**Kick-off memo: collaborative arm with gripper**

Our customers run small workshops and packing benches, where one person works beside the machine without a fence. They need a six-axis arm with an electric gripper that takes a part or a piece of fruit from a hand and sets it down. We expect to build 1,000 a year.

**The arm**
- Payload: 5 kg at the tool flange, at a working radius of 900 mm.
- Speed: 180°/s at the first three joints, 223°/s at the last three.
- Range: a full turn either way at every joint; the elbow needs only 140° either way.
- Mass with gripper: 30 kg at most, so that two people can mount it.
- Protection: IP54 for the arm.
- No cable outside along the arm. A short lead at the tool is fine.
- It must notice contact with a person and stop.

**The gripper**
- It opens from 0 to 95 mm in a second or less.
- It holds 3 kg, flat-sided or round.
- It must not drop its work in a stop.

**What it must fit**
- Bench: four M8 bolts on a 132 mm circle.
- Tools: ISO 9409-1-50-4-M6.
- Our cabinet: 48 V, 7.3 A continuous, 20 A at peak, through an M23 plug with eight contacts and earth. Two of these are stop lines. Either one alone must stop the arm, and every joint must then hold its load.

**Service**

A fitter changes any joint on site with hand tools, without crimping a contact.

**How we build**

We are a small robot builder with a machine shop and bench fitters. Tooling has to suit runs of one to a few thousand pieces a year. No two pieces may be machined or matched as a pair, because spares must fit any arm.

## Design

## What the load asks of each joint

I size for the arm stretched out level, with the flange at the rated 900 mm. Turning the tool into line can take it to about 940 mm, beyond the rating. I count 5 kg at the flange plus a 1 kg gripper.

- **Shoulder (J2):** 6 kg × 9.81 × 0.9 m = 53 N m. The links' own weight brings this to an estimated 140 N m.
- **Elbow (J3):** 6 × 9.81 × 0.473 = 28 N m, about 59 N m with the links.
- **Wrist (J4):** 3 kg at the closed fingertips hangs √(116² + 305²) = 326 mm from the axis, which is 9.6 N m. Gripper, tool end and last joint make it about 16 N m.

## Three parallel axes, then two crossed ones

Shoulder, elbow and first wrist axis are parallel. Upper arm, forearm and wrist step add up to 427 + 357 + 116 = 900 mm. The forearm runs 120 mm beside the upper arm, so the elbow can fold past it. Folded flat, the J5 unit would land on the upper arm. At 160°, with the wrist straight, its cap would clear by only about 10 mm. That gap crushes a hand, so the controller stops the elbow at 140°, which leaves about 100 mm. A bent wrist still reaches the upper arm, so the controller must keep that gap in every pose.

| Choice | Taken | Rejected, and why |
|---|---|---|
| Drives | a complete unit in each joint | motors in the base with belts: a belt must cross joints that turn ±360°, and no joint can be changed alone |
| Shoulder gear | size 32, 178 N m | size 25 as at J1 and J3: 87 N m against 140 |
| Wiring | through hollow shafts | loops outside: the brief forbids them |
| Seams | spigot with radial screws | end flange with axial bolts: their heads need a collar outside the 117 mm neck |
| Contact sensing | motor current, and the gear's wind-up once the outputs have encoders | torque sensor in each joint: more length and wiring, though more sensitive |
| Fingers | linkage | linear slides: a rail longer than 95 mm across the hand, and no grip round a ball |
| Grip drive | self-locking screw | back-drivable gear: opens when power goes |

## Two sizes of joint, and a stronger shoulder

From output to cap, each unit holds output flange, strain wave reducer (100:1) with crossed rollers, frameless motor, bearing plate, brake, encoder and drive board. I count 70% efficiency.

| | J1, J3 | J2 | J4 to J6 |
|---|---|---|---|
| Motor × 100 × 0.7 | 1.45 → 101 N m | 2.4 → 168 N m | 0.5 → 35 N m |
| Rated, by the weakest member | 87 (reducer) | 160 (drive current) | 24 (reducer) |
| Peak | 200 | 250 | 54 |
| Brake × 100 | 320 | 320 | 60 |

J2 keeps the large unit's outside. Its cup-type gear has no input bearing, so the motor shaft runs in two 6805 bearings. The rear one takes the gear's 160 N thrust.

180°/s needs 180 × 100 / 6 = 3,000 rpm, exactly what the large motors are wound for.

## Seams that need no matched pieces

A spigot enters its neighbour's neck with 0.04 mm nominal play. Radial screws draw the neck onto it, and friction carries the torque:

- Large seam: 16 M4 × 2.55 kN × 0.15 × 54 mm = 330 N m, against 250 at peak, but 320 from a closing brake. Those 3% rest on assumed friction: more screws or preload have to be worked out.
- Wrist seam: 12 M3 × 1.63 kN × 0.15 × 37.5 mm = 110 N m, against 54.

One pin in an axial slot only clocks the seam, so nothing is reamed together. A silicone ring covers the screws.

At the upper arm's waist, 84 mm across with a 4.5 mm wall, 250 N m gives a nominal 250,000 × 42 / 891,000 = 12 MPa.

## A cable that twists a full turn

Seven harness sections lead from the base socket, board by board, to the tool end. A tube that turns with the output keeps the wires off the fast shaft. A grommet at one end and a tie at the other confine the twist to the straight part. I estimate 2,500°/m in large units and 2,760°/m in wrists; the wires bear 2,990.

Each section goes in with its plugs on. The large plug, 13.1 mm across its latch, passes a 15.5 mm mouth. In a wrist, two plugs of 9.8 and 8.9 mm pass 11.5 mm.

## A grip that stays shut

A flat motor turns an M6 × 1 screw in a bronze nut. The lead angle of 3.4° is below the friction angle of 6.6°, so it locks. The screw passes 34%: 0.32 N m × 2π × 0.34 / 1 mm = 680 N, of which I count on 600. That gives 160 N a jaw at the worst point, with the jaws shut.

The nut travels 31.5 mm at 45 mm/s. Drive links, cranks and outer links move the tips. The 55 mm inner link and a spring strut keep the pads upright. When work stops the inner link, the strut stretches and the tip curls round it, until a heel lands on a tongue in the inner link or the tips meet. The strut therefore never has to stop the curl.

The grease is food grade; the pads' NBR must still be specified so.

## Pieces, materials and processes

| Pieces | Material | Process, and what it asks |
|---|---|---|
| Base, housings, both arms | A356 | gravity die cast round sand cores; 1.5 mm stock on machined faces. The hollows widen behind their mouths, which no steel core leaves |
| Caps, lids | ABS | injection moulded; even walls, slides for the lid's groove |
| Output flanges, bearing plates, tool flange | 6061-T6 | turned, then drilled; notches and flats milled |
| Cable tubes | 6061-T6 | drawn tube, one turned seat |
| Motor shafts | 42CrMo4 | turned, flats milled |
| Seam rings, grommets | silicone | compression moulded |
| Gripper body, base, adapter | 6061-T6 | milled from two sides |
| Links, cranks, tip carriers | 7075-T6 | milled, pivot holes reamed |
| Pivot pins | stainless 420 | turned, hardened, ground |
| Drive nut | phosphor bronze | milled, tapped |
| Shutters; partition | acetal; ABS | injection moulded |

Reducers, motors, brakes, encoders, bearings, seals and connectors are bought.

## Building it and changing a joint

1. Bond stator and magnets, then fit reducer, shaft, bearing plate, brake and encoder, each on its pilot.
2. Press the tube into the output flange, screw that on, and fit board and harness on the bench. Only J1's harness comes later, with the base socket, up through the open base.
3. Stack from the base up. Lead each free plug through the next neck while the seam is open, then close it with pin, screws and ring.
4. Close the caps on foam gaskets, squeezed from 2 to 1.35 mm, and screw the cover under the base.
5. Build the gripper in its front half, close it, and pin the fingers on.

To change a joint, open its cap and the far end of the harness in its tube: a neighbour's cap, the tool end at J6, or the base cover at J1, for which the arm comes off the bench. Cut the ties and unplug it. Prop or sling the arm beyond the joint, which would fall once the seam opens. Then roll back the rings, draw the pins and undo the radial screws.

## Verdicts, and where it is weak

Five needs are missed, and hold up the release: an encoder on each output, a stop or second limit for each joint's travel, a release for each brake, a hand release for the grip, and a closing force that spares a finger. The model below has none of them.

| Target | Verdict |
|---|---|
| 900 mm radius | met, 900 |
| 5 kg | to be tested; by estimate J2 needs 140 of its 160 N m and J3 59 of its 87 |
| 180 and 223°/s | rated 180 and 223; to be tested under load; with anyone in reach, the limit of 0.25 m/s leaves the shoulder only 0.25 / 1.11 = 0.23 rad/s, or 13°/s, when arm and tool are stretched out and the fingertips are 784 + 326 = 1,110 mm away; the buyer must be asked whether that will do |
| Range | met at the joints, if the wrist harness bears its twist: ±360°, elbow ±160°, of which the controller allows ±140°; the bench and the arm itself bar some poses |
| 30 kg | to be weighed: adding up the pieces gives about 27.5 kg, and the output encoders, any joint stops and the releases for brakes and grip come on top |
| IP54 | seals at every opening; to be tested |
| No outside cable | met, but for the lead to the gripper |
| Contact stop | missed until the outputs have encoders, then to be tested; one joint alone moves the flange at 0.9 × 3.14 = 2.8 m/s, and several together move it faster, which can injure, so unless a working scanner, which the model lacks, finds nobody in reach, the controller holds every point of arm and gripper to 0.25 m/s, whichever joints move; a blow then has (2.8 / 0.25)² = 125 times less energy, and whether that spares a person is part of the test |
| 0 to 95 mm in 1 s | 0.7 s at full speed, which leaves 0.3 s to start and brake; to be tested |
| Holds 3 kg | 2 × 160 × 0.3 = 96 N against 29, a factor of 3.3; to be tested |
| Flat and round work | provided for; curl to be tested |
| Work kept in a stop | met by the angles, 3.4° against 6.6°; friction when greased and shaken is to be tested |
| Either stop line; joints hold | each line alone turns off the bridges and closes the brakes, which hold 320 N m at J1 to J3, against 140, and 60 at the wrists, against 16; to be tested; to free anyone pinned, each brake needs a release that works without the cabinet; how it keeps the bridges off has to be worked out, as the stop lines that feed the brakes also enable the bridges; the arm must be held before the release is used, as it drops once the brake opens |
| Bench, tool and cabinet fits | met: four 9 mm holes on 132 mm, flange 50-4-M6, M23 with eight contacts and earth; the harness has two 5 A contacts a pole, 10 A in all, so the controller must cut peaks of 20 A short, after a time to be worked out and tested |
| Joint change without crimping | met: harnesses unplug at the boards, and their plugs pass the tubes |
| 1,000 a year, no matched pairs | met: gravity dies and moulds suit the run; seam bores and spigots, held to ±0.02 mm, pair freely with 0 to 0.08 mm play |

Weak points, which stay open:

- J2 lifting 140 N m at full speed needs 140 × 3.14 = 440 W before losses, and the cabinet gives 350 W continuously. At 70% that is 630 W or 13 A, above the harness's 10 A too. Such moves must be short, and the controller needs a limit for them.
- Current sensing feels contact through the gear's friction. The only encoder sits on the motor shaft, so nothing measures the output. Each output needs an encoder of its own, to check the first and show contact by the gear's wind-up; where it fits has to be worked out, and it may cost length.
- No joint has a hard stop; the controller limits travel. An overrun could tear a harness or crush a hand at the elbow, so stops or a second, independent limit must be added.
- The wrist harness has only 8% of twist in hand, by estimate. If it fails a life test, it needs a longer free length or finer strands.
- The gripper isn't sealed to IP54, which the brief asks of the arm only: its shutters leave gaps round the drive links.
- Without power, the grip is released by a 2.5 mm key only after the gripper comes off its adapter. A caught finger can't wait for that: the screw needs a hand release within reach on the mounted gripper, whose way to the screw has to be worked out, and the motor must close gently, with a force to be worked out, until the pads reach the work's width, and throughout on fruit, whose width varies.

design.py (build123d, millimetres) builds the pieces and their assembly, and ends with product, the parts list, where each made piece names the folder of its shop programs. Its other words: bodies: what moves as one, the first standing still; joins: how the copies of a body hold; joints: a tree, each at 0 in the pose drawn; flexible: thin and springy; stops: copies that meet at the end of a range; loops: pins that close a linkage; couples: gears, screws, belts and cables; followers: pushed along until they touch; springs: their two ends; order: each copy with the way it comes from, and how far; show: about six seconds of the product at work; stands: false if it is held, hung or bolted down; mounted: what a wall, door or bench holds; yearly: how many are made in a year; spec: the ratings, loads, sizes and flows of such a product; drives: what moves each axis; tools: tool points with their payload; harnesses: wires and cables with their ends, holds and runs, cut to length; tolerances: datums, sizes and fits that matter, by piece. Part 1 of 4:

FILE: design.py
"""Six-axis collaborative arm, 5 kg at 900 mm, with an adaptive linkage gripper of 95 mm stroke."""
from functools import cache
from math import acos, atan2, cos, degrees, pi, prod, radians, sin, sqrt

from build123d import *


# ---------------------------------------------------------------- axes
SHOULDER_H, UPPER_ARM, FOREARM = 147, 427, 357
WRIST_SIDE, WRIST_STEP, TOOL_REACH = 141, 116, 105
POSE = (0, -19.5, 96, -31.5, -13, 21)  # J1 to J6, from the arm standing straight up
LIMITS = (360, 360, 160, 360, 360, 360)  # the joints' own room; the controller stops the elbow at 140, short of crushing a hand
RATIO = 100
STROKE, OPENING = 95, 81  # between the gripper's pads

PITCH = {2: 0.4, 2.5: 0.45, 3: 0.5, 4: 0.7, 5: 0.8, 6: 1}  # ISO 261 coarse
CLEAR = {2: 2.4, 2.5: 2.9, 3: 3.4, 4: 4.5, 5: 5.5, 6: 6.6, 8: 9}  # ISO 273 medium

# ---------------------------------------------------------------- joint units
# A unit's origin lies where its axis (z, toward the cap) meets the axis of its neck (x).
SLANT = 24  # of the seam between housing and cap
CAP_TOP, CAP_WALL = 78, 2.4
LID_T, LID_DISH_R, LID_DISH = 3, 39, 4
LID_BORE_R, LID_SEAL_Z, LID_NOTCH = 40.2, -3, (8, 6, 0.6)
GASKET_T, GASKET_GAP = 2, 1.35  # foam, free and squeezed
RIM_H, RIM_FIT, RIM_BEAD = 3.5, 0.15, 2  # the housing's spigot inside the cap, its play on the radius, and the bead that carries it
SEAL_CORNER = 1.4  # legs of the corner in which a spigot squeezes its 1 mm O-ring by 18%
SEAM_GAP = 0.5  # between links that turn on each other
EDGE_BREAK = 0.3  # on cut edges that a hand meets
GATE_SINK, GATE_POCKET = 0.8, 5  # room for a gate's vestige, and the width of a pocket for it
CAP_GATE = Pos(-47.5, 0, CAP_TOP - GATE_SINK)  # of a large cap, under its lid
LIP, BAND_W, BAND_T, GROOVE = 1.2, 7.6, 1, 0.4  # the seam ring and its groove
TICK_L, TICK_W, TICK_DEPTH = 5.5, 1, 0.4  # zero marks on both sides of each turning seam; their width is a cutter's
OUTPUT_SEAL_W = 5
SEAM_PIN_L, PIN_ROOM = 10, 2  # blind holes run on past their pins, for the reamer's lead
PIN_SLOT_L, PIN_SLOT_W = 1, 0.02  # a slot is so much longer and wider than the pin that clocks a piece by it
BAND_GRIP = 0.6  # the ring is stretched by so much on its radius
FIT = 0.02  # on the radius of pilots, and of the spigots at the seams, which a finish pass holds to 0.02 across
STOCK = 1.5  # on the machined faces of castings
PRINT = 25  # the cores stand out so far
PLATE_T, BEARING_W, CIRCLIP_T, ENCODER_H = 8, 7, 1.2, 9
PILOT_H, RELIEF = 1.2, (12, 3)  # pilots of brake, encoder and guide; groove over the shoulder's windings
PLATE_ROOM, PLATE_HUB_R, ABUTMENT = 0.25, 22, 1.2  # round a bearing plate; the shoulder's has a hub, whose lip takes the outer ring
SPACER_PLAY = 0.15  # end play of the shoulder's rear bearing, so that the brake seats on the plate
BEARING_RELIEF = 0.5  # in a large output flange, under the inner ring of the shoulder's front bearing
DISC_FLOAT = 0.7  # from the lifted brake disc's hub to the shaft's shoulder: 0.2 to close, the rest for wear
GUIDE_WALL, GUIDE_LIP = 1.6, 1.2
TUBE_STOP, TUBE_PRESS, BELL_R = 3, 0.015, 2  # the cable tube's shoulder, its press on the radius, and the round mouth beyond
GROMMET_HEAD, GROMMET_L, GROMMET_GRIP = 2, 7, 0.15  # in the output flange's mouth; squeezed by so much on both radii
BOARD_Z, CAP_PILLAR, TIE_POST, BOARD_T = 59, 12, 8, 1.6
BRIDGE_W, BRIDGE_T, BRIDGE_SCREW, THERMAL_PAD, PAD_GAP = 10, 13, 30, (10, 42, 1.2), 1  # under the large boards' transistors
WIRE_WAY = 14  # notches in the bearing plate
BOARD_NOTCH, TRUNK_R, TRUNK_TURN = 8, 2.1, 21  # the trunk turns down so far before its headers
HEADER_AIM, WRIST_HEADERS = 2.9, (4, -5.2)  # into the notch; a wrist's power and bus headers beside its axis
NANO_PITCH, NANO_PEG_X, NANO_PEG_D = 2.5, -3.2, 1.7  # Nano-Fit 105314 header: its pins, and its pegs behind the mouth


class Unit:
    """Levels along the axis that follow from a unit's sizes."""
    own = ()  # the pieces that it doesn't share with its family
    cover, seal_up = 4, 0  # the reducer's back cover

    def __init__(self):
        self.face_z = 2 - self.out  # reducer's output face
        self.end_z = -self.out - self.spigot  # of the output flange
        self.head_z = self.face_z - 6.5  # under the output screws' heads
        self.roller_z, self.cup_z = self.face_z + self.roller_up, self.face_z + self.cup_up
        self.seat_z = self.face_z + self.front  # the reducer's flange lies here
        self.tail_z = self.seat_z + self.depth
        self.input_z = self.face_z + self.length
        self.rotor_z = self.input_z + 1.5
        self.stack_z = self.rotor_z + 2
        self.hub_z = self.input_z + self.hub  # back of the rotor's hub
        self.plate_top = self.deck + PLATE_T
        self.clip_z = self.deck + BEARING_W  # back of the ball bearing
        self.front_z = self.face_z + 0.8  # the shoulder's second ball bearing
        self.disc_z = self.plate_top + 2.5
        self.step_z = self.disc_z - DISC_FLOAT  # the shaft's shoulder
        self.brake_top = self.plate_top + self.brake_h
        self.encoder_top = self.brake_top + ENCODER_H
        self.shaft_end = self.encoder_top - 2
        self.tube_end = self.encoder_top + 2.5
        self.lip_z = self.tube_end + 0.4  # underside of the tube guide's lip

    def piece(self, name):
        return f"{self.name if name in self.own else self.family} {name}"


class Large(Unit):
    """J1 and J3."""
    name = family = "Large"
    ring_r, belly_r, top_r = 58.5, 60.5, 55.5  # crowned barrel
    out, neck, seam, blend = 68, 77, 42, 65  # to the output seam, the neck's end, the cap's seam, the blend's foot
    wall, sleeve_r, deck, land_r, seal_r = 4, 49, 16, 50, 56
    seat_r, spigot, pin_d = 54, 12, 5  # a seam
    seam_n, seam_d, seam_screw, seam_head, seam_thread = 16, 4, 10, 7.5, 7.2  # DIN 965 screws
    size, flange_r, flange_t, bolt_r, bolt, bolt_l = 25, 55, 9, 51, 4, 16  # reducer's flange
    body_r, front, depth, length, teeth_r, spline_t = 45, 21, 26, 52, 32, 3  # reducer
    roller, roller_up, cup_up, boss_r = 6, 10.5, 17.6, 23
    output_r, output_bolt_r, output_bolt, output_n, input_r, hollow_r = 37, 29, 4, 16, 21, 14.5
    stator_r, gap_r, rotor_r, stack, coil, rim = 42.5, 31.5, 25.5, 13, 5.5, 2.2  # motor
    screw, hub, hub_bolt_r, hub_screw, plate_screw, nose = 3, 23.5, 17.75, 30, 14, 28
    stem_r, bore_r, tube_r, bearing_r, groove_r = 12.5, 9.5, 9, 18.5, 11.95  # bearing 6805, DIN 471 groove
    plate_r, plate_bolt_r, pillar_r = 51, 47, 46
    brake_r, brake_h, brake_screw, encoder_r, lead_r = 35.5, 19, 20, 26, 37.5
    hole_r, header_y, cap_boss_r = 10, 35, 4.5  # drive board and cap


class Shoulder(Large):
    """J2: the same outside round a size 32 cup set (110 across, M5 on 100) and a longer motor, whose shaft carries the wave generator in two bearings."""
    name = "Shoulder"
    own = ("housing", "stator", "stator windings", "magnet rotor", "circular spline", "output bearing outer ring", "crossed rollers", "lip seal",
           "output bearing inner ring", "flexspline", "wave generator", "reducer screw", "motor shaft", "bearing plate")
    size, flange_t, bolt_r, bolt, bolt_l = 32, 36, 50, 5, 45
    front, depth, teeth_r, spline_t, cover, seal_up = 45.5, 3, 40.6, 13, 2, 2.5
    roller_up, cup_up, boss_r = 7.5, 12, 26
    stack = 23


class Wrist(Unit):
    """J4 to J6."""
    name = family = "Wrist"
    ring_r, belly_r, top_r = 41.5, 42.5, 40.5
    out, neck, seam, blend = 56, 60, 32, 49
    wall, sleeve_r, deck, land_r, seal_r = 3.6, 35, 11, 35, 40
    seat_r, spigot, pin_d = 37.5, 9, 4
    seam_n, seam_d, seam_screw, seam_head, seam_thread = 12, 3, 8, 6.72, 5.5  # ISO 10642 screws
    size, flange_r, flange_t, bolt_r, bolt, bolt_l = 17, 39, 7, 35.5, 3, 12
    body_r, front, depth, length, teeth_r, spline_t = 31, 20, 20, 46, 22, 3
    roller, roller_up, cup_up, boss_r = 4.5, 10, 16.6, 15.5
    output_r, output_bolt_r, output_bolt, output_n, input_r, hollow_r = 25, 18, 3, 12, 17, 9.5
    stator_r, gap_r, rotor_r, stack, coil, rim = 30, 21.5, 16.5, 10, 4.5, 1.8
    screw, hub, hub_bolt_r, hub_screw, plate_screw, nose = 2.5, 15.5, 13.5, 20, 12, 15
    stem_r, bore_r, tube_r, bearing_r, groove_r = 10, 7.5, 7, 16, 9.5  # bearing 6804, DIN 471 groove
    plate_r, plate_bolt_r, pillar_r = 37, 34, 33
    brake_r, brake_h, brake_screw, encoder_r, lead_r = 24, 14, 16, 22, 26.5
    hole_r, header_y, cap_boss_r = 8, TRUNK_TURN, 3.7


LARGE, SHOULDER_UNIT, WRIST = Large(), Shoulder(), Wrist()
UNITS = [LARGE, SHOULDER_UNIT, LARGE] + [WRIST] * 3

# ---------------------------------------------------------------- links
BASE_H = SHOULDER_H - LARGE.out
FOOT_R, FOOT_T, FOOT_BOLT_R, FOOT_SPOT, FOOT_BORE_R = 74.5, 12, 66, 14.5, 45  # four M8 on 132
COVER_R, COVER_T, COVER_BOLT_R, COVER_SEAL_R = 56, 2.5, 50.5, 47.5
INLET_X, INLET_Z, INLET_D, INLET_PITCH = 63, 42, 20, 19.8  # M23 flange socket
INLET_PAD, INLET_PAD_R = 32, 8
LUG_R, LUG_Z, TAG_T = 39, (6, 15), 0.8  # lugs for the earth screw and the trunk's tie mount
UPPER_ROWS = [(0, 42), (35, 43.2), (70, 47), (105, 53), (120, 56)]  # from the waist, radius
ARM_WALL = 4.5
FORE_X = WRIST_SIDE - WRIST_STEP  # forearm's centre beside J1
ELBOW_NECK, ELBOW_BACK, ELBOW_ROUND = LARGE.neck - FORE_X, 52, 28
ELBOW_CROWN = 5  # its back is a flat cone, which leaves the die
FORE_ROOT_R, FORE_WAIST_R, FORE_WAIST_Z = 40, 38, 160
TOOL_NECK, TOOL_R, TOOL_LINE, TOOL_SHOULDER = TOOL_REACH - WRIST.out, 40.5, 33.5, 10  # back from the flange face
TOOL_FLOOR, TOOL_ROOM_R, TOOL_POST = 14, 35, 5
REGISTER_R, RECESS_R, RECESS, TOOL_BOLT_R, TOOL_PIN_D = 31.5, 15.75, 6, 25, 6  # ISO 9409-1-50-4-M6
LAMP_T = 3
PORT_Z, PORT_R, PORT_D, PORT_FLAT, KEY_D = -21, 39.5, 10, 16, 8  # M8 socket on its flat, and keys on their spot faces
PLUG_H, PLUG_TAIL = 22, 22  # angled M8 plug: from the panel to the cable's axis, and along it

# ---------------------------------------------------------------- gripper
# Its origin is the flange's centre; x runs across the fingers, y toward the tips and z to the front.
ADAPTER_R, ADAPTER_T, LUG_T = 33.5, 5, 6
HAND_X, HAND_FOOT, HAND_TOP = 46.5, 16.5, 132
SLAB, SHOULDER, CROWN = 14, 19, 25.4  # half thicknesses of the body's three steps
CROWN_X, SHOULDER_X, SLAB_EDGE, CROWN_EDGE = 25, 32, 2, 3
KNUCKLE = Vector(16, 106)  # pivot of crank and inner link
INNER_L, CRANK_L, OUTER_L, DRIVE_L = 55, 37, 61, 49
KNEE = (33, -10)  # of the drive link
CARRIER_MID, CARRIER_END, CARRIER_SLOPE = 12, 22, -20
EYE_R, PIN_D, PIN_PLAY = 5.5, 4, 0.04
INNER_W, CARRIER_R = 9.5, EYE_R - 0.25
CURL_STOP, HEEL_L = 35, 5  # the inner link's least angle to the carrier, at which the carrier's heel lands on the link's tongue
TONGUE_ROOT, TONGUE_Z, TONGUE_STEP = 42, 2.5, (INNER_L - 9, 2)  # the tongue's root and half width, and the corner of the step in which the carrier swings
SLIP, PRESS = 0.05, -0.02  # reamed holes for ISO 8734 m6 pins
PIN_RUN, PIN_PRESS, DOWEL_SLIP, DOWEL_PRESS = PIN_D + SLIP, PIN_D + PRESS, 3 + SLIP, 3 + PRESS
HAND_DOWEL_D = (3, 4)  # unequal, so that the gripper goes on one way only
DOWEL_SLOT_H, DOWEL_WAY_D = 5.5, 4.5  # the slot in the gripper's base, and its dowel's way in from below
CARRIER_Z, CHEEK, CRANK_Z, CRANK_T = 8.75, (9, 14.6), 14.8, 5  # across the pivots
FORK = (CRANK_Z + CRANK_T + 0.2, CROWN)
DRIVE_Z, NUT_X, NUT_H, NUT_Z, NUT_END, NUT_WAY = 5, 12, 12, 7.2, 20.4, 22
AXLE_Z, NUT_PIN_L, LINK_PIN_L = 8.5, 14, 16
SHUTTER_T, SHUTTER_Z, SHUTTER_ENDS, WINDOW = 1.5, 6.5, (-30.6, 45.5), (-2, 10.7)  # along the screw from the nut's middle
SHUTTER_GROOVE, GROOVE_TOP, GROOVE_Z = 2, 125, SHUTTER_Z + 0.3
RELEASE_D, RELEASE_KEY = 4, 2.5  # a hexagon key turns the screw back through the gripper's base
CLIP_PLAY = 0.3  # along a pivot pin
TIP_W, TIP_FOOT, TIP_TOP, POST_TOP, TIP_SCREW_Y = 21, 6, 39.6, 15, 10.5  # from the carrier's first pivot
PAD_FACE, PAD_T, POST = -7.5, 1.5, (-0.5, 4.5)
STRUT_R, STRUT_BORE_R, STRUT_TAIL, STRUT_L, STRUT_FLOOR, SPRING_L = 5, 4, 5, 44, 3, 32
HAND_MOTOR_R, HAND_MOTOR_L, LEAD_SCREW_END = 20, 24, 89
ROOM_X, ROOM_Y, ROOM_TOP, ROOM_Z = 20, 43, 92, 21.6
PARTITION_T, WELL = 1.2, 5  # the partition's wall, and its screws' length in it
LEDGE_Z, WAY_TOP, PORT_ROOM_Z = NUT_Z + 0.15 + PARTITION_T, ROOM_TOP + NUT_WAY - ROOM_X, SLAB - 4  # its seat, and the room behind the socket
PARTITION_TOP = WAY_TOP - GATE_SINK  # its gate lies on this edge, which stands clear of the wall
WIRE_PASS = (-30, 12.5)  # x and depth of the way for the socket's wires over a shutter
HAND_BOARD_Y, HAND_BOARD_Z, HAND_BOARD_THREAD = 73, 18.8, 4.1
HAND_PORT, HAND_LAMP_Y, BLANKS_Y = (-37, 34), 23, (66, 116)
LIGHT_L, LIGHT_T = 34, 1.3  # light guide
PALM_X, PALM_Z, PALM_T = 16, 10, 2.5


# ================================================================ sketches, holes and patterns
def outline(points, plane=Plane.XY):
    """A polygon; a third number rounds that corner."""
    with BuildSketch(plane) as sketch:
        with BuildLine():
            Polyline([p[:2] for p in points], close=True)
        make_face()
        for x, y, radius in (p for p in points if len(p) == 3):
            fillet(sketch.vertices().sort_by_distance((x, y))[0], radius)
    return sketch.sketch


def chamfered(points):
    """The corners of a profile in which a third number breaks that corner."""
    corners = []
    for before, p, after in zip(points[-1:] + points[:-1], points, points[1:] + points[:1]):
        here = Vector(p[:2])
        corners += [tuple(here + (Vector(q[:2]) - here).normalized() * p[2])[:2] for q in (before, after)] if len(p) == 3 else [p]
    return corners


def profile(points):
    """Half the section of a turned piece, from (radius, z, chamfer)."""
    return outline(chamfered(points), Plane.XZ)


def turned(points):
    with BuildPart() as part:
        revolve(profile(points), Axis.Z)
    return part.part


def both_sides(points):
    """An outline from its right half."""
    return points + [(-p[0], *p[1:]) for p in reversed(points) if p[0]]


def toward(angle, length=1):
    return Vector(cos(radians(angle)), sin(radians(angle))) * length


def frame(origin, x, z):
    return Plane(origin, x, z).location


def around(radius, z, angles, down=False):
    """Places on a circle, with their z along the axis or against it; a number spaces so many evenly."""
    angles = [(k + 0.5) * 360 / angles for k in range(angles)] if isinstance(angles, int) else angles
    return [Rot(Z=a) * Pos(radius, 0, z) * Rot(X=180 * down) for a in angles]


def radial(radius, z, angles):
    """The same, with their z pointing outward."""
    return [place * Rot(Y=90) for place in around(radius, z, angles)]


def sunk(places, depth):
    return [place * Pos(0, 0, -depth) for place in places]


@cache
def tapped(d, depth):
    """A blind thread, drilled three pitches deeper."""
    core, end = (d - PITCH[d]) / 2, depth + 3 * PITCH[d]
    return turned([(0, 0), (d / 2, 0), (d / 2, -depth), (core, -depth), (core, -end), (0, -end)])


@cache
def countersunk(d, depth, head=None):
    """A clearance hole for an ISO 10642 screw, or for one with another head."""
    r, rim = CLEAR[d] / 2, head / 2 + 0.03 if head else 1.13 * d
    return turned([(0, 0), (rim, 0), (r, r - rim), (r, -depth), (0, -depth)])


@cache
def tick():
    """A zero mark along x, on a face that looks along z."""
    with BuildPart() as cut:
        with BuildSketch(Plane.XY.offset(-TICK_DEPTH)):
            SlotOverall(TICK_L, TICK_W)
        extrude(amount=2)
    return cut.part


def edge_break(radius, z):
    """What a chamfer mill takes off the rim of a round face that looks down."""
    return turned([(radius - EDGE_BREAK - 1, z - 1), (radius + 1, z - 1), (radius + 1, z + EDGE_BREAK + 1)])


def seam_holes(s, radius):
    """The radial screws of a seam, whose origin is the neck's end, with z pointing out of the neck."""
    return radial(radius, -LIP - BAND_W / 2, s.seam_n)


def seam_pins(s, radius):
    return radial(radius, -LIP - BAND_W / 2, [0])


def pin_slot(s):
    """It runs along the neck, so that the pin clocks the seam and leaves its depth to the spigot's stop."""
    with BuildPart() as cut:
        with BuildSketch(Plane(seam_pins(s, s.seat_r - 1)[0])):
            SlotOverall(s.pin_d + PIN_SLOT_L, s.pin_d + PIN_SLOT_W)
        extrude(amount=SEAM_PIN_L)
    return cut.part


def neck_ticks(s, seam):
    """They meet those of the housing with the arm straight up and the tool's axis parallel to the shoulder's."""
    return [seam * place for place in radial(s.ring_r, -LIP - BAND_W - 1 - TICK_L / 2, (0, 180))]


def housing_ticks(s):
    z = SEAM_GAP - s.out + 1 + TICK_L / 2
    return radial(crown_at(s, z), z, (90, 270)) + neck_ticks(s, neck_end(s))


def neck_end(s):
    return Plane.YZ.offset(s.neck).location


def cap_seam(s):
    return Plane((0, 0, s.seam), (cos(radians(SLANT)), 0, sin(radians(SLANT))), (-sin(radians(SLANT)), 0, cos(radians(SLANT))))


def reducer_holes(s):
    return around(s.bolt_r, s.seat_z, 12, down=True)


def output_holes(s):
    return around(s.output_bolt_r, s.head_z, s.output_n, down=True)


def hub_holes(s):
    return around(s.hub_bolt_r, s.hub_z, 6)


def hub_dowel(s):
    return around(s.hub_bolt_r, s.input_z, [0])[0]


def plate_holes(s, z=None):
    return around(s.plate_bolt_r, s.plate_top if z is None else z, (30, 150, 210, 330))


def brake_holes(s, z=None):
    return around(s.brake_r - s.screw - 0.7, z or s.plate_top, 4)


def encoder_holes(s, z):
    return around(s.encoder_r - 3, z, (90, 270))


def guide_holes(s, z):
    return around(s.encoder_r - 3, z, (135, 315))


def pillar_holes(s, z=None):
    return around(s.pillar_r, s.plate_top if z is None else z, 4)


def bridge_holes(z):
    """The heat bridge stands for the second and third pillar, and is screwed down beside them."""
    return around(LARGE.pillar_r, z, (124, 236))


def tie_x(s):
    """Where the trunk lies in the drive board's notch."""
    return s.plate_r - BOARD_NOTCH + TRUNK_R


def tie_posts(s):
    """One hangs beside the board's notch; in a wrist, another stands beside its central hole."""
    return [Pos(s.plate_r - BOARD_NOTCH - 3.6, 0, BOARD_Z) * Rot(X=180)] + [Pos(0, -s.hole_r - 3.6, BOARD_Z + BOARD_T)] * (s is WRIST)


def trunk_headers(s):
    """The mouths of a drive board's two headers, with x toward the plug: one looks to the axis, one to the notch."""
    return [Pos(0, s.header_y) * Rot(Z=-90), Pos(s.plate_r - BOARD_NOTCH + HEADER_AIM, 0) * Rot(Z=41) * Pos(-TRUNK_TURN - 2, 0)]


def nano_pegs(mouth, columns):
    """A Nano-Fit header's two pegs stand in line with its outer pins."""
    return [mouth * Pos(NANO_PEG_X, side * NANO_PITCH * (columns - 1) / 2) for side in (1, -1)]


HEADER_PEG, TOOL_HEADER, TOOL_TIE = Pos(-4.6, 0), Pos(2 - TRUNK_TURN, 0), Pos(1, 0) * Rot(Z=90)
HEADER_PEGS = [HEADER_PEG * Pos(0, y) for y in (2.35, -2.35)]  # Micro-Fit 43045-0800
# In a large unit the first header is a Nano-Fit 2x4, whose plug passes the cable tube with its latch
TUBE_HEADER = trunk_headers(LARGE)[0]
# In a wrist the first header is two, whose plugs pass the cable tube: 9.8 and 8.9 across their corners, in a mouth of 11.5.
POWER_HEADER, BUS_HEADER = (trunk_headers(WRIST)[0] * Pos(0, y) for y in WRIST_HEADERS)
BOARD_TIE, TIE_HOLE_X = Pos(0, LARGE.hole_r + 5), 4
TIE_HOLES = [Pos(side * TIE_HOLE_X, 0) for side in (1, -1)]  # a tie through these straps the trunk to a board
MOUNT_FOOT, MOUNT_H, MOUNT_X = 2, 5, 7  # the tie mount in the base
INLET = frame((INLET_X, 0, INLET_Z), (0, 1, 0), (1, 0, 0))
INLET_HOLES = [INLET * place for place in GridLocations(INLET_PITCH, INLET_PITCH, 2, 2)]
FOOT_HOLES = around(FOOT_BOLT_R, FOOT_T - 0.5, 4)
FOOT_PINS = around(FOOT_BOLT_R, 0, (90, 270), down=True)
COVER_HOLES = around(COVER_BOLT_R, COVER_T + 0.3, 4, down=True)
EARTH, BASE_TIE = around(LUG_R, LUG_Z[1], (90, 270))
EARTH_TAG, TIE_MOUNT = EARTH * Rot(Z=-160), BASE_TIE * Rot(Z=-90)
BASE_SEAM = Pos(0, 0, BASE_H)
UPPER_SEAMS = [frame((0, 0, LARGE.neck), (0, -1, 0), (0, 0, 1)), frame((0, 0, UPPER_ARM - LARGE.neck), (0, 1, 0), (0, 0, -1))]
ELBOW_SEAM, FORE_SEAM = Plane.YZ.offset(ELBOW_NECK).location, frame((0, 0, FOREARM - WRIST.neck), (0, -1, 0), (0, 0, -1))
TOOL_SEAM = Pos(0, 0, -TOOL_NECK) * Rot(X=180)
TOOL_HOLES, TOOL_PIN = around(TOOL_BOLT_R, 0, 4), around(TOOL_BOLT_R, 0, [90])
TOOL_PORT, TOOL_KEYS = radial(PORT_R, PORT_Z, [90])[0], radial(PORT_R, PORT_Z, (255, 285))
TOOL_POSTS = around(27, -TOOL_FLOOR, (25, 155, 205, 335), down=True)
LIGHT_HOLES = around(33.3, -TOOL_SHOULDER, (40, 140, 220, 320))
UP = Rot(X=-90)  # turns a piece's z toward the gripper's tips
ADAPTER_PIN = around(TOOL_BOLT_R, ADAPTER_T, [270])
LUG_HOLES = [frame((side * HAND_X, 10.5, z), (0, 1, 0), (side, 0, 0)) for side in (1, -1) for z in (6.5, -6.5)]
HAND_DOWELS = [Pos(x, ADAPTER_T) * UP for x in (36.5, -36.5)]
HAND_FOOT_HOLES = [Pos(x, HAND_FOOT, z) * Rot(X=90) for z in (12, -12) for x in (27, -27)]
HAND_FOOT_DOWELS = [Pos(x, HAND_FOOT, 4.5) * Rot(X=90) for x in (26, -26)]
HAND_MOTOR_HOLES = [UP * place for place in around(13, HAND_FOOT, 4, down=True)]
SHELL_HOLES = [Pos(side * x, y) for x, y in ((31, 46), (16, 117)) for side in (1, -1)]
PALM_HOLES = [Pos(x, HAND_TOP, z) * UP for z in (5, -5) for x in (10.5, -10.5)]
HAND_BOARD = Pos(0, HAND_BOARD_Y, HAND_BOARD_Z) * Rot(Y=180)
HAND_BOARD_HOLES = [Pos(x, 6) for x in (16, -16)]
HAND_HEADER = Pos(-11.5, -18) * Rot(Z=-90)  # mouth of the motor's Micro-Fit 43650
STRUT_PIVOT = KNUCKLE + toward(CARRIER_SLOPE, CARRIER_END)
STRUT_SLOT = Pos(toward(CARRIER_SLOPE, CARRIER_END)) * Rot(Z=-48) * Pos(-5.6, 0)  # floor of the slot in the carrier, which the strut's eye never meets
TIP_HOLES = [frame((POST[1], TIP_SCREW_Y, z), (0, 1, 0), (1, 0, 0)) for z in (5, -5, 0)]  # two screws and a dowel


# ================================================================ housings, caps and rings
def crown_at(s, z):
    """The barrel's radius at a level."""
    rows = ((-s.out, s.ring_r), (0, s.belly_r), (CAP_TOP, s.top_r))
    return sum(r * prod((z - other) / (level - other) for other, _ in rows if other != level) for level, r in rows)


def barrel(s, low, high, inset=0):
    with BuildPart() as part:
        with BuildSketch(Plane.XZ.rotated((0, 0, 180))):
            with BuildLine():
                crown = ThreePointArc([(crown_at(s, z) - inset, z) for z in (low, (low + high) / 2, high)])
                Polyline(crown @ 1, (0, high), (0, low), crown @ 0)
            make_face()
        revolve(axis=Axis.Z)
    return part.part


def flare(s):
    """The blend from the neck into the barrel: a loft through saddles that is tangent to both."""
    rails, count = [], 32
    for k in range(count):
        a = 2 * pi * (k + 0.5) / count
        y, z = s.ring_r * cos(a), s.ring_r * sin(a)
        turn, level = radians(84) * cos(a), s.blend * sin(a)
        r = crown_at(s, level) - 0.25
        rails.append(Edge.make_bezier((s.neck - LIP - BAND_W, y, z), ((r + 0.15 - y * sin(turn)) / cos(turn), y, z), (r * cos(turn), r * sin(turn), level)))
    rows = [[rail @ (k / 6) for rail in rails] for k in range(7)]
    rows.append([Vector(-5, 0.5 * p.Y, 0.9 * p.Z) for p in rows[-1]])
    *saddles, root = [Wire([Edge.make_spline(row, periodic=True, parameters=list(range(count + 1)))]) for row in rows]
    return Solid(Shell([Face(saddles[0]), *Shell.make_loft(saddles).faces(), *Shell.make_loft([saddles[-1], root], ruled=True).faces(), Face(root)])).fix()


def neck_stock(s, length=BAND_W):
    """A neck's end as cast."""
    return turned([(0, -length), (s.ring_r + 1, -length), (s.ring_r + 1, STOCK), (0, STOCK)])


def neck_core(s):
    """The core's outline in a neck: the shoulder behind the seat, the seat, and the print."""
    return [(s.seat_r - 3.5, -s.spigot - 3), (s.seat_r - 3.5, STOCK - s.spigot), (s.seat_r - STOCK, STOCK - s.spigot), (s.seat_r - STOCK, PRINT), (0, PRINT)]


def seam_outside(s):
    """From the neck's end over the lip and through the ring's groove."""
    return [(s.ring_r, 0, EDGE_BREAK), (s.ring_r, -LIP), (s.ring_r - GROOVE, -LIP), (s.ring_r - GROOVE, -LIP - BAND_W)]


@cache
def seam_cut(s):
    """What is machined off a neck: the seat for the spigot, the end face, the ring's groove and the screw holes."""
    with BuildPart() as cut:
        revolve(profile([(0, -s.spigot), (s.seat_r, -s.spigot), (s.seat_r, 0, 0.5), *seam_outside(s), (s.ring_r + 3, -LIP - BAND_W), (s.ring_r + 3, 5), (0, 5)]), Axis.Z)
        with Locations(seam_holes(s, s.ring_r - GROOVE + 0.01)):
            add(countersunk(s.seam_d, 5, s.seam_head))
        add(pin_slot(s))
    return cut.part


def housing_skin(s):
    """The outside as cast."""
    with BuildPart() as skin:
        add(barrel(s, SEAM_GAP - s.out - STOCK, CAP_TOP))
        split(bisect_by=cap_seam(s).offset(RIM_H + STOCK), keep=Keep.BOTTOM)
        add(flare(s))
        add(neck_end(s) * neck_stock(s, LIP + BAND_W))
    return skin.part


def housing_core(s):
    """The sand core: all that is hollow as cast"""
    floor, low = s.seat_z + (16 if s is SHOULDER_UNIT else 13), -s.out - PRINT
    mouth, body, ledge, stator = s.flange_r + 0.2 - STOCK, s.body_r - STOCK, s.stator_r - 1.2 - STOCK, s.stator_r - STOCK
    with BuildPart() as core:
        add(barrel(s, s.deck + STOCK if s is WRIST else floor, CAP_TOP + 10, s.wall))
        with BuildPart(mode=Mode.SUBTRACT):  # the bead under the housing's spigot
            Cylinder(s.neck, 4 * CAP_TOP)
            split(bisect_by=cap_seam(s).offset(-RIM_H), keep=Keep.TOP)
            if s is WRIST:
                Hole(s.plate_r + PLATE_ROOM - STOCK)
            else:
                add(barrel(s, 0, CAP_TOP + 12, s.wall + RIM_BEAD), mode=Mode.SUBTRACT)
        with BuildPart():  # the way into the neck
            start, room = (14 if s is WRIST else 1) - s.neck, s.ring_r - s.wall - 0.5
            add(neck_end(s) * turned([(0, start), (room, start), (room, -s.spigot - 8), *neck_core(s)]))
            with BuildSketch(Plane.XY.offset(floor)):  # the wall round the reducer
                Rectangle(2 * (s.body_r if s is SHOULDER_UNIT else s.neck - s.spigot + STOCK), 200)
                Circle(s.flange_r + s.wall)
            extrude(amount=-100, mode=Mode.SUBTRACT)
        with BuildSketch(Plane.XY.offset(s.deck + STOCK)) as sleeve:  # the stator's ring-shaped seat, with bosses and ribs
            Circle(s.sleeve_r)
            with Locations(plate_holes(s, 0)):
                Circle(s.screw + 1.5)
            with Locations(around(s.belly_r, 0, (150, 210))):
                Rectangle(2 * (s.belly_r - s.plate_bolt_r), 2 * s.screw + 4)
            fillet([v for v in sleeve.vertices() if abs(Vector(v).length - s.sleeve_r) < 0.01 and abs(v.Y) > 1], 3)
        extrude(amount=floor - s.deck - STOCK, mode=Mode.SUBTRACT)
        revolve(profile([(0, low), (mouth, low), (mouth, s.seat_z - STOCK, 1.5), (body, s.seat_z - STOCK), (body, s.tail_z - 0.5), (ledge, s.tail_z - 0.5),
                         (ledge, s.stack_z + STOCK), (stator, s.stack_z + STOCK), (stator, s.plate_top), (0, s.plate_top)]), Axis.Z)
    return core.part


def housing_bores(s):
    """From the output end: the seal's seat, the mouth, the reducer's face, O-ring recess and seat, then the stator's ledge and seat and the plate's pilot and way in."""
    mouth, ring, stator = s.flange_r + 0.2, s.body_r + 1.4, s.stator_r + 0.025
    end = SEAM_GAP - s.out
    return [(s.seal_r + 0.3, -s.out - 5), (s.seal_r + 0.3, end), (s.seal_r, end + 0.3), (s.seal_r, end + OUTPUT_SEAL_W), (mouth, end + OUTPUT_SEAL_W),
            (mouth, s.seat_z), (ring, s.seat_z), (ring, s.seat_z + 0.8), (s.body_r, s.seat_z + 0.8), (s.body_r, s.tail_z + 1),
            (s.stator_r - 1.2, s.tail_z + 1), (s.stator_r - 1.2, s.stack_z), (stator, s.stack_z), (stator, s.deck - 2.5, 0.5),
            (s.stator_r + 1, s.deck - 2.5), (s.stator_r + 1, s.deck, 0.3), (s.plate_r + PLATE_ROOM, s.deck), (s.plate_r + PLATE_ROOM, CAP_TOP)]


def reducer_thread(s):
    return s.bolt_l - s.flange_t + 1.5


def seam_oval(s, inset, level):
    """The barrel's section so far over the cap's seam, in the seam's plane."""
    return section(cap_seam(s).offset(level).to_local_coords(barrel(s, 0, CAP_TOP, inset)), Plane.XY)


@cache
def rim_outline(s):
    """The spigot stands square to the seam and fits the cap from its rim up. It takes a knock on the cap: 280 N give 70 MPa at its thinnest."""
    return seam_oval(s, CAP_WALL + RIM_FIT, GASKET_GAP) & seam_oval(s, CAP_WALL + RIM_FIT, RIM_H)


def land_break(s):
    """What a chamfer mill takes off the outer edge of the gasket's land, in the seam's plane."""
    edge, count = seam_oval(s, 0, 0).face().outer_wire(), 48
    spots = [edge @ (k / count) for k in range(count)]
    with BuildPart() as cut:
        Cylinder(s.belly_r + 15, 1, align=(Align.CENTER, Align.CENTER, Align.MAX))
        loft([Face(Wire([Edge.make_spline([p + p.normalized() * (depth - EDGE_BREAK) - (0, 0, depth) for p in spots], periodic=True)])) for depth in (-1, 2)], ruled=True, mode=Mode.SUBTRACT)
    return cut.part


def housing(s):
    rim = rim_outline(s)
    with BuildPart() as part:
        add(housing_skin(s))
        split(bisect_by=cap_seam(s).offset(RIM_H), keep=Keep.BOTTOM)
        with BuildSketch(cap_seam(s)):  # the gasket's land
            Circle(s.neck)
            add(rim, mode=Mode.SUBTRACT)
        extrude(amount=2 * RIM_H, mode=Mode.SUBTRACT)
        add(cap_seam(s) * land_break(s), mode=Mode.SUBTRACT)
        split(bisect_by=Plane.XY.offset(SEAM_GAP - s.out), keep=Keep.TOP)
        add(edge_break(crown_at(s, SEAM_GAP - s.out), SEAM_GAP - s.out), mode=Mode.SUBTRACT)
        add(housing_core(s), mode=Mode.SUBTRACT)
        revolve(profile([(0, -s.out - 5), *housing_bores(s), (0, CAP_TOP)]), Axis.Z, mode=Mode.SUBTRACT)
        add(neck_end(s) * seam_cut(s), mode=Mode.SUBTRACT)
        with Locations(reducer_holes(s)):
            add(tapped(s.bolt, reducer_thread(s)), mode=Mode.SUBTRACT)
        with Locations(plate_holes(s, s.deck)):
            add(tapped(s.screw, 7), mode=Mode.SUBTRACT)
        with Locations(housing_ticks(s)):
            add(tick(), mode=Mode.SUBTRACT)
    return part.part


def cap_skin(s):
    with BuildPart() as skin:
        add(barrel(s, 0, CAP_TOP))
        fillet(skin.edges().sort_by(Axis.Z)[-1], 0.6 if s is LARGE else 3)
    return skin.part


def cap_room(s):
    with BuildPart() as room:
        add(barrel(s, -1, CAP_TOP - CAP_WALL, CAP_WALL))
        fillet(room.edges().sort_by(Axis.Z)[-1], 1)
        with Locations(pillar_holes(s, BOARD_Z + BOARD_T + CAP_PILLAR)):  # the screws' bosses
            Cone(s.cap_boss_r - 0.1, s.cap_boss_r, 2 * CAP_WALL, align=(Align.CENTER, Align.CENTER, Align.MIN), mode=Mode.SUBTRACT)
        if s is LARGE:  # collar round the lid's O-ring
            revolve(profile([(0, CAP_TOP), (LID_BORE_R + 1.9, CAP_TOP), (LID_BORE_R + 1.7, CAP_TOP - 4.2), (0, CAP_TOP - 4.2)]), Axis.Z, mode=Mode.SUBTRACT)
            with Locations(CAP_GATE * Pos(0, 0, -CAP_WALL)):  # keeps the wall even under the gate's pocket
                Cone(GATE_POCKET / 2 + 0.5, GATE_POCKET / 2 + 1.5, 1, align=(Align.CENTER, Align.CENTER, Align.MIN), mode=Mode.SUBTRACT)
    return room.part


def cap_openings(s):
    with BuildPart() as openings:
        with Locations(pillar_holes(s, CAP_TOP)):
            add(countersunk(3, CAP_TOP - BOARD_Z - BOARD_T - CAP_PILLAR))
        if s is LARGE:  # the lid is pushed in here
            revolve(profile([(0, CAP_TOP), (LID_BORE_R + 0.7, CAP_TOP), (LID_BORE_R, CAP_TOP - 1.4), (LID_BORE_R, CAP_TOP - 4.2), (0, CAP_TOP - 4.2)]), Axis.Z)
            with Locations(CAP_GATE):  # the gate's pocket
                Cone(GATE_POCKET / 2, GATE_POCKET / 2 + GATE_SINK / 2, GATE_SINK, align=(Align.CENTER, Align.CENTER, Align.MIN))
    return openings.part


def cap(s):
    with BuildPart() as part:
        add(cap_skin(s))
        add(cap_room(s), mode=Mode.SUBTRACT)
        split(bisect_by=cap_seam(s).offset(GASKET_GAP), keep=Keep.TOP)
        add(cap_openings(s), mode=Mode.SUBTRACT)
    return part.part


def lid_notch():
    """Where a blade lifts the lid"""
    with BuildPart() as notch:
        with Locations((0, LARGE.top_r)):
            Box(*LID_NOTCH, align=(Align.CENTER, Align.CENTER, Align.MIN))
    return notch.part


def make_cap_lid():
    """The dished end of a large cap. It hides the cap's screws; an O-ring in its skirt seals and holds it."""
    r, dish, floor, skirt = LARGE.top_r - 0.4, LID_DISH_R, LID_T - LID_DISH, LID_BORE_R - 0.2
    groove = [(skirt, LID_SEAL_Z + 1), (dish, LID_SEAL_Z + 1), (dish, LID_SEAL_Z - 1), (skirt, LID_SEAL_Z - 1)]
    with BuildPart() as part:
        revolve(outline([(0, floor), (dish - 5, floor, 5), (dish, LID_T, 2), (r - 2.6, LID_T, 2), (r, 0.8), (r, 0), (skirt, 0, 0.6), *groove,
                         (skirt, -4.9), (skirt - 0.4, -5.3), (dish - 1, -5.3), (dish - 1.1, -0.1, 0.4), (dish - 4.3, floor - 2.2, 5), (0, floor - 2.2)], Plane.XZ), Axis.Z)
        add(lid_notch(), mode=Mode.SUBTRACT)
    return part.part


def gasket(s):
    """Closed-cell foam with an adhesive back, in the plane of the cap's seam; the spigot centres it"""
    outer, inner = seam_oval(s, 0.1, GASKET_GAP / 2), seam_oval(s, CAP_WALL, GASKET_GAP)
    with BuildPart() as part:
        extrude(outer, GASKET_T, dir=(0, 0, 1))
        extrude(inner, GASKET_T, dir=(0, 0, 1), mode=Mode.SUBTRACT)
    return part.part


def seam_ring(s):
    r = s.ring_r - GROOVE
    with BuildPart() as part:
        revolve(outline([(r - BAND_GRIP, 0), (r + BAND_T, 0, 0.5), (r + BAND_T, BAND_W, 0.5), (r - BAND_GRIP, BAND_W)], Plane.XZ), Axis.Z)
    return part.part


# ================================================================ made pieces inside a unit
def tube_seat(s):
    """The radius of the output flange's bore for the cable tube."""
    return s.tube_r - 0.15


def flange_profile(s):
    """Spigot, the land of the output seal, the pilot on the reducer, and the cable tube's seat with its shoulder.
    At the shoulder its face keeps the front bearing in by the outer ring, and is relieved under the fast inner one."""
    r, top, pilot, mouth, stop = s.seat_r - FIT, s.face_z + 2.5, s.output_r + FIT, s.tube_r - 1.25, s.end_z + TUBE_STOP
    lip, floor = s.bearing_r - ABUTMENT, s.face_z - BEARING_RELIEF * (s is not WRIST)
    relief = [(lip, s.face_z), (lip, floor)] * (s is not WRIST)
    return [(mouth, s.end_z), (r, s.end_z, SEAL_CORNER - FIT), (r, -s.out, 0.3), (s.land_r, -s.out), (s.land_r, top, 0.8), (pilot, top, 0.5), (pilot, s.face_z),
            *relief, (tube_seat(s), floor, 0.5), (tube_seat(s), stop), (mouth, stop)]


def spigot_holes(s):
    """The threads and the pin's hole of a spigot, in the frame of its seam."""
    with BuildPart() as cut:
        with Locations(seam_holes(s, s.seat_r)):
            add(tapped(s.seam_d, s.seam_thread))
        with Locations(seam_pins(s, s.ring_r - 1)):
            Cylinder((s.pin_d + PRESS) / 2, SEAM_PIN_L + PIN_ROOM, align=(Align.CENTER, Align.CENTER, Align.MAX))
    return cut.part


def output_flange(s):
    with BuildPart() as part:
        revolve(profile(flange_profile(s)), Axis.Z)
        fillet(part.edges().group_by(Axis.Z)[0].sort_by(SortBy.LENGTH)[0], BELL_R)
        with Locations(sunk(output_holes(s), s.end_z - s.head_z)):
            CounterBoreHole(CLEAR[s.output_bolt] / 2, s.output_bolt, s.head_z - s.end_z)
        add(Pos(0, 0, -s.out) * spigot_holes(s), mode=Mode.SUBTRACT)
    return part.part


def shaft_profile(s):
    """The nose enters the wave generator before the magnets reach the stator. Then collar, rotor seat, bearing seat, circlip groove, and the seat of brake and encoder."""
    low, collar, pilot, hub, groove = s.input_z - s.nose, s.rotor_r + 2.5, s.hollow_r - 0.015, s.rotor_r - 0.015, s.clip_z + CIRCLIP_T + 0.1
    tip = [(s.bore_r, low, 0.3), (pilot, low, 1)]
    if s is SHOULDER_UNIT:  # it runs on into a bearing in the output ring
        tip = [(s.bore_r, s.front_z, 0.3), (s.stem_r, s.front_z, 0.5), (s.stem_r, s.front_z + BEARING_W), (s.stem_r + 1, s.front_z + BEARING_W), (s.stem_r + 1, low), (pilot, low + 1)]
    return [*tip, (pilot, s.input_z), (collar, s.input_z, 0.4), (collar, s.rotor_z), (hub, s.rotor_z), (hub, s.hub_z, 0.5),
            (s.stem_r + 1, s.hub_z), (s.stem_r + 1, s.deck), (s.stem_r, s.deck), (s.stem_r, s.clip_z), (s.groove_r, s.clip_z),
            (s.groove_r, groove), (s.stem_r, groove), (s.stem_r, s.step_z), (s.stem_r - 0.52, s.step_z), (s.stem_r - 0.52, s.shaft_end, 0.5), (s.bore_r, s.shaft_end, 0.3)]


def flat_at(s):
    """From the shaft's axis to the two flats that drive the brake's hub and take the encoder's set screw."""
    return s.stem_r - 1.25

def motor_shaft(s):
    with BuildPart() as part:
        revolve(profile(shaft_profile(s)), Axis.Z)
        with Locations(hub_holes(s)):
            Hole(CLEAR[s.screw] / 2)
        with Locations(around(flat_at(s) - 0.02, s.step_z, (0, 180))):
            Box(3, 20, 30, align=(Align.MIN, Align.CENTER, Align.MIN), mode=Mode.SUBTRACT)
        with Locations(hub_dowel(s) * Rot(X=180)):
            Hole(DOWEL_PRESS / 2, 7 + PIN_ROOM)
    return part.part


def plate_profile(s):
    """The ball bearing centres the plate before it is screwed down. Where a housed reducer locates the shaft, it floats in this bore;
    at the shoulder it lies between a lip and a spacer, and takes the wave generator's 160 N both ways."""
    pilot, lip = s.stator_r + 0.9, s.bearing_r - ABUTMENT
    hub = [(lip, s.deck), (lip, s.deck - 2), (PLATE_HUB_R, s.deck - 2), (PLATE_HUB_R, s.deck)] * (s is SHOULDER_UNIT)
    return [(s.bearing_r, s.deck), *hub, (pilot - 1.5, s.deck), (pilot - 1.5, s.deck - 2), (pilot, s.deck - 2, 0.4), (pilot, s.deck), (s.plate_r, s.deck, 0.4), (s.plate_r, s.plate_top, 0.4),
            (s.bearing_r + 1.5, s.plate_top), (s.bearing_r + 1.5, s.plate_top + PILOT_H, 0.3), (s.bearing_r, s.plate_top + PILOT_H, 0.4)]


def bearing_plate(s):
    with BuildPart() as part:
        revolve(profile(plate_profile(s)), Axis.Z)
        with BuildSketch(Plane.XY.offset(s.plate_top)):  # for the motor's leads and the trunk
            with Locations(around(s.lead_r - 3, 0, (0, 180))):
                RectangleRounded(30, WIRE_WAY, 4.5, align=(Align.MIN, Align.CENTER))
        extrude(amount=-12, mode=Mode.SUBTRACT)
        if s is SHOULDER_UNIT:  # room for the longer motor's windings
            with BuildSketch(Plane.XY.offset(s.deck)):
                Circle(s.stator_r - 0.6)
                Circle(s.stator_r - 0.6 - RELIEF[0], mode=Mode.SUBTRACT)
            extrude(amount=RELIEF[1], mode=Mode.SUBTRACT)
        for places, d in ((plate_holes(s), CLEAR[s.screw]), (brake_holes(s), s.screw), (plate_threads(s), 3)):
            with Locations(places):
                Hole(d / 2)
    return part.part


def spacer_profile(s):
    """It lies on the bearing's outer ring, and the brake's mounting plate stops it."""
    bore, r, top = s.bearing_r - ABUTMENT, s.bearing_r - 0.1, s.plate_top + PILOT_H + 0.2 - SPACER_PLAY
    return [(bore, s.clip_z), (r, s.clip_z), (r, top, 0.3), (bore, top)]


def make_bearing_spacer():
    return turned(spacer_profile(SHOULDER_UNIT))


def plate_threads(s):
    return pillar_holes(s) if s is WRIST else pillar_holes(s)[::3] + bridge_holes(s.plate_top)


def tube_profile(s):
    """Its turned end is pressed into the output flange, down to the shoulder."""
    low, seat = s.end_z + TUBE_STOP, tube_seat(s) + TUBE_PRESS
    return [(s.tube_r - 1, low), (seat, low, 0.3), (seat, s.face_z + 1), (s.tube_r, s.face_z + 1.5), (s.tube_r, s.tube_end, 0.3), (s.tube_r - 1, s.tube_end, 0.4)]


def tube_guide(s):
    """Centred in the encoder's case, it is the plain bearing of the cable tube's far end; its round lip keeps the trunk off the tube's edge."""
    pilot, bore, lip, wall = s.stem_r + 3.15, s.tube_r + 0.15, s.tube_r - 1.1, GUIDE_WALL
    foot, top = s.encoder_top, s.lip_z + GUIDE_LIP
    with BuildPart() as part:
        revolve(outline([(lip, top, 0.55), (lip, s.lip_z, 0.55), (bore, s.lip_z), (bore, foot + 0.5), (bore + 0.5, foot), (pilot - 1.3, foot), (pilot - 1.2, foot - PILOT_H),
                         (pilot - 0.3, foot - PILOT_H), (pilot, foot - PILOT_H + 0.3), (pilot, foot), (s.encoder_r, foot), (s.encoder_r, foot + wall),
                         (bore + wall, foot + wall, 0.5), (bore + wall - 0.1, top, 1)], Plane.XZ), Axis.Z)
        with Locations(guide_holes(s, s.encoder_top)):
            Hole(CLEAR[2.5] / 2)
    return part.part


def grommet(s):
    """It is threaded on the trunk before the plugs, and grips it at the output flange's mouth: the trunk twists only in the straight tube, and its bend beyond stands still."""
    mouth, tube, bore = flange_profile(s)[0][0] + GROMMET_GRIP, s.tube_r - 1 + GROMMET_GRIP, TRUNK_R - GROMMET_GRIP
    with BuildPart() as part:
        revolve(outline([(bore, -GROMMET_HEAD, 0.8), (mouth + 3.5, -GROMMET_HEAD, 0.8), (mouth + 3.5, 0), (mouth, 0, BELL_R), (mouth, TUBE_STOP), (tube, TUBE_STOP + 0.3), (tube, GROMMET_L - 1.5),
                         (tube - 0.7, GROMMET_L), (tube - 1.5, GROMMET_L), (tube - 2, 0.5, 1), (bore, 0.5, 0.8)], Plane.XZ), Axis.Z)
    return part.part


def drive_board(s):
    with BuildPart() as part:
        with BuildSketch():
            Circle(s.plate_r)
            Circle(s.hole_r, mode=Mode.SUBTRACT)
            with Locations((s.plate_r, 0)):  # the trunk passes through this notch
                SlotOverall(2 * BOARD_NOTCH, 14, mode=Mode.SUBTRACT)
                if s is LARGE:  # and a finger reaches its tie
                    SlotOverall(30, 2 * BOARD_NOTCH, rotation=90, mode=Mode.SUBTRACT)
            with Locations(*tie_posts(s), *pillar_holes(s, 0)):
                Circle(1.6, mode=Mode.SUBTRACT)
            with Locations([trunk_headers(s)[1] * peg for peg in HEADER_PEGS] + [POWER_HEADER * HEADER_PEG] * (s is WRIST)):
                Circle(1.5, mode=Mode.SUBTRACT)
            with Locations(nano_pegs(TUBE_HEADER, 4) if s is LARGE else nano_pegs(BUS_HEADER, 2)):
                Circle(NANO_PEG_D / 2, mode=Mode.SUBTRACT)
            if s is LARGE:
                with Locations([BOARD_TIE * hole for hole in TIE_HOLES]):
                    Circle(1.5, mode=Mode.SUBTRACT)
        extrude(amount=BOARD_T)
    return part.part


def make_heat_bridge():
    """Leads the transistors' heat over the brake into the bearing plate and the casting: 4.5 W at 2 K/W with its pad."""
    low, top = LARGE.plate_top, BOARD_Z - PAD_GAP
    posts, screws = pillar_holes(LARGE, 0)[1:3], bridge_holes(0)
    with BuildPart() as part:
        with BuildSketch(Plane.XY.offset(top)) as legs:
            for post, foot in zip(posts, screws):
                SlotCenterPoint((post.position + foot.position) / 2, foot.position, BRIDGE_W)
        extrude(amount=low - top)
        with BuildSketch(Plane.XY.offset(top)) as beam:
            add(legs.sketch_local)
            with Locations((posts[0].position.X, 0)):
                Rectangle(BRIDGE_W, 2 * posts[0].position.Y)
            fillet(beam.vertices().sort_by_distance((0, 0))[:2], 8)
        extrude(amount=-BRIDGE_T)
        with Locations(pillar_holes(LARGE, BOARD_Z)[1:3]):
            Cylinder(3.5, 2 * PAD_GAP, align=(Align.CENTER, Align.CENTER, Align.MAX))
            add(tapped(3, 6.5), mode=Mode.SUBTRACT)
        with Locations(bridge_holes(top)):
            CounterBoreHole(CLEAR[3] / 2, 3, top - low - BRIDGE_SCREW + 6)
    return part.part


def make_thermal_pad():
    """As cut; the board squeezes it."""
    with BuildPart() as part:
        Box(*THERMAL_PAD, align=(Align.CENTER, Align.CENTER, Align.MIN))
    return part.part


POST_PROFILE = [(1.6, 0), (3.5, 0), (3.5, 2), (3.1, 2), (3.1, TIE_POST - 2), (3.5, TIE_POST - 2), (3.5, TIE_POST, 0.5), (1.6, TIE_POST)]


def make_tie_post():
    """A spool, from whose waist the trunk's tie can't slide off."""
    return turned(POST_PROFILE)


# ================================================================ bought pieces inside a unit
def race(s, side):
    """The V of a crossed roller bearing's ring, toward the cap; side is 1 for the outer ring."""
    r, z, deep = s.output_r + 0.2, s.roller_z, s.roller / sqrt(2)
    return [(r + 0.2 * side, z - deep + 0.2), (r + deep * side, z), (r + 0.2 * side, z + deep - 0.2)]


def circular_spline(s):
    """With the reducer's back cover; the teeth are left plain"""
    teeth, seal, low, roof, back = s.teeth_r + 0.2, s.input_r + 4, s.seat_z - s.spline_t, s.tail_z - s.cover, s.tail_z + s.seal_up
    boss = [(seal + 2, s.tail_z), (seal + 2, back)] if s.seal_up else []
    with BuildPart() as part:
        revolve(profile([(s.flange_r, low), (s.flange_r, s.seat_z), (s.body_r, s.seat_z), (s.body_r, s.tail_z, 0.8), *boss, (seal, back), (seal, roof),
                         (teeth, roof), (teeth, roof - 10), (teeth + 1.5, roof - 10), (teeth + 1.5, low)]), Axis.Z)
        with Locations(reducer_holes(s)):
            Hole(CLEAR[s.bolt] / 2)
    return part.part


def roller_outer_ring(s):
    """At the shoulder it runs on round the cup, to the circular spline."""
    bore, shoulder, back = s.output_r + 0.4, s.seat_z - s.flange_t, s.seat_z - s.spline_t
    room = [(bore, s.cup_z - 0.4), (s.teeth_r + 1, s.cup_z - 0.4), (s.teeth_r + 1, back)] if s is SHOULDER_UNIT else [(bore, back)]
    with BuildPart() as part:
        revolve(profile([(s.flange_r, back), (s.flange_r, shoulder), (s.body_r, shoulder), (s.body_r, s.face_z + 3, 0.8), (bore, s.face_z + 3), *race(s, 1), *room]), Axis.Z)
        with Locations(reducer_holes(s)):
            Hole(CLEAR[s.bolt] / 2)
    return part.part


def crossed_rollers(s):
    with BuildPart() as part:
        with Locations([place * Rot(Y=45 * (-1) ** k) for k, place in enumerate(around(s.output_r + 0.2, s.roller_z, 30))]):
            Cylinder(s.roller / 2 - 0.02, s.roller - 0.4)
    return part.part


def output_ring(s):
    bore, boss = s.bearing_r if s is SHOULDER_UNIT else s.hollow_r + 3.4, s.cup_z - 3.3
    with BuildPart() as part:
        revolve(profile([(bore, s.face_z), (s.output_r, s.face_z, 0.5), *race(s, -1), (s.output_r, s.cup_z - 0.4), (s.boss_r, s.cup_z - 0.4), (s.boss_r, boss), (bore, boss)]), Axis.Z)
        with Locations(sunk(output_holes(s), s.face_z - s.head_z)):
            Hole(s.output_bolt / 2, 7)
    return part.part


def flexspline(s):
    bore, low, rim = s.hollow_r + 3.4, s.cup_z, s.tail_z - s.cover - 0.5
    return turned([(bore, low - 3.3), (s.boss_r, low - 3.3), (s.boss_r, low), (s.teeth_r, low), (s.teeth_r, rim), (s.teeth_r - 0.6, rim), (s.teeth_r - 0.6, low + 0.6), (bore, low + 0.6)])


def wave_generator(s):
    cam, shaft, top = s.teeth_r - 0.65, s.hollow_r + 3.35, s.tail_z - s.cover - 1
    low = s.input_z - s.nose if s is SHOULDER_UNIT else s.face_z + 1
    with BuildPart() as part:
        revolve(profile([(s.hollow_r, low), (shaft, low), (shaft, top - 8), (cam, top - 8, 0.5), (cam, top, 0.5), (s.input_r, top),
                         (s.input_r, s.input_z, 0.5), (s.hollow_r, s.input_z, 0.5)]), Axis.Z)
        with Locations(sunk(hub_holes(s), s.hub)):
            Hole(s.screw / 2, 8)
        with Locations(hub_dowel(s)):
            Hole(DOWEL_SLIP / 2, 4)
    return part.part


def lip_seal(s):
    r, z = s.input_r, s.tail_z + s.seal_up
    return turned([(r + 4, z), (r + 4, z - 4), (r + 3, z - 4), (r + 3, z - 1), (r + 1.5, z - 1), (r + 1.2, z - 3.6), (r, z - 3), (r + 0.6, z)])


def output_seal(s):
    """Pressed into the housing's mouth; its lip looks outward and presses on the output flange's land."""
    r, R, z, w = s.land_r, s.seal_r, SEAM_GAP - s.out, OUTPUT_SEAL_W
    return turned([(R + 0.1, z), (R + 0.1, z + w, 0.3), (r + 1, z + w), (r - 0.2, z + 1.6), (r + 0.5, z + 0.8), (r + 1.3, z + 0.8), (r + 2, z + w - 1.2), (R - 1.3, z + w - 1.2), (R - 1.3, z)])


def o_ring(bore, cord):
    with BuildPart() as part:
        Torus((bore + cord) / 2, cord / 2)
    return part.part


def stator(s):
    with BuildPart() as part:
        with BuildSketch(Plane.XY.offset(s.stack_z)):
            Circle(s.stator_r)
            Circle(s.gap_r, mode=Mode.SUBTRACT)
            with PolarLocations(s.gap_r, 18):
                Rectangle(2.4, 1.2, mode=Mode.SUBTRACT)
        extrude(amount=s.stack)
    return part.part


def windings(s):
    inner, outer, top = s.gap_r + 1.3, s.stator_r - s.rim, s.stack_z + s.stack
    with BuildPart() as part:
        revolve(profile([(inner, top), (outer, top), (outer, top + s.coil, 1), (inner, top + s.coil, 1)]), Axis.Z)
        with Locations(around((inner + outer) / 2, top + s.coil, 18)):  # between the coils
            Box(outer - inner + 2, 1, 1.5 * s.coil, mode=Mode.SUBTRACT)
        mirror(about=Plane.XY.offset(s.stack_z + s.stack / 2))
    return part.part


def magnet_rotor(s):
    top = s.rotor_z + s.stack + 4
    with BuildPart() as part:
        revolve(profile([(s.rotor_r, s.rotor_z, 0.5), (s.gap_r - 0.6, s.rotor_z), (s.gap_r - 0.6, top), (s.rotor_r, top)]), Axis.Z)
        with Locations(around(s.gap_r - 0.6, top, 20)):  # between the magnets
            Box(5, 0.5, 50, mode=Mode.SUBTRACT)
    return part.part


def bearing_ring(s, outer):
    mid = s.stem_r + 1.9
    return turned([(mid + 0.05, 0), (s.bearing_r, 0, 0.3), (s.bearing_r, BEARING_W, 0.3), (mid + 0.05, BEARING_W)] if outer else
                  [(s.stem_r, 0, 0.3), (mid, 0), (mid, BEARING_W), (s.stem_r, BEARING_W, 0.3)])
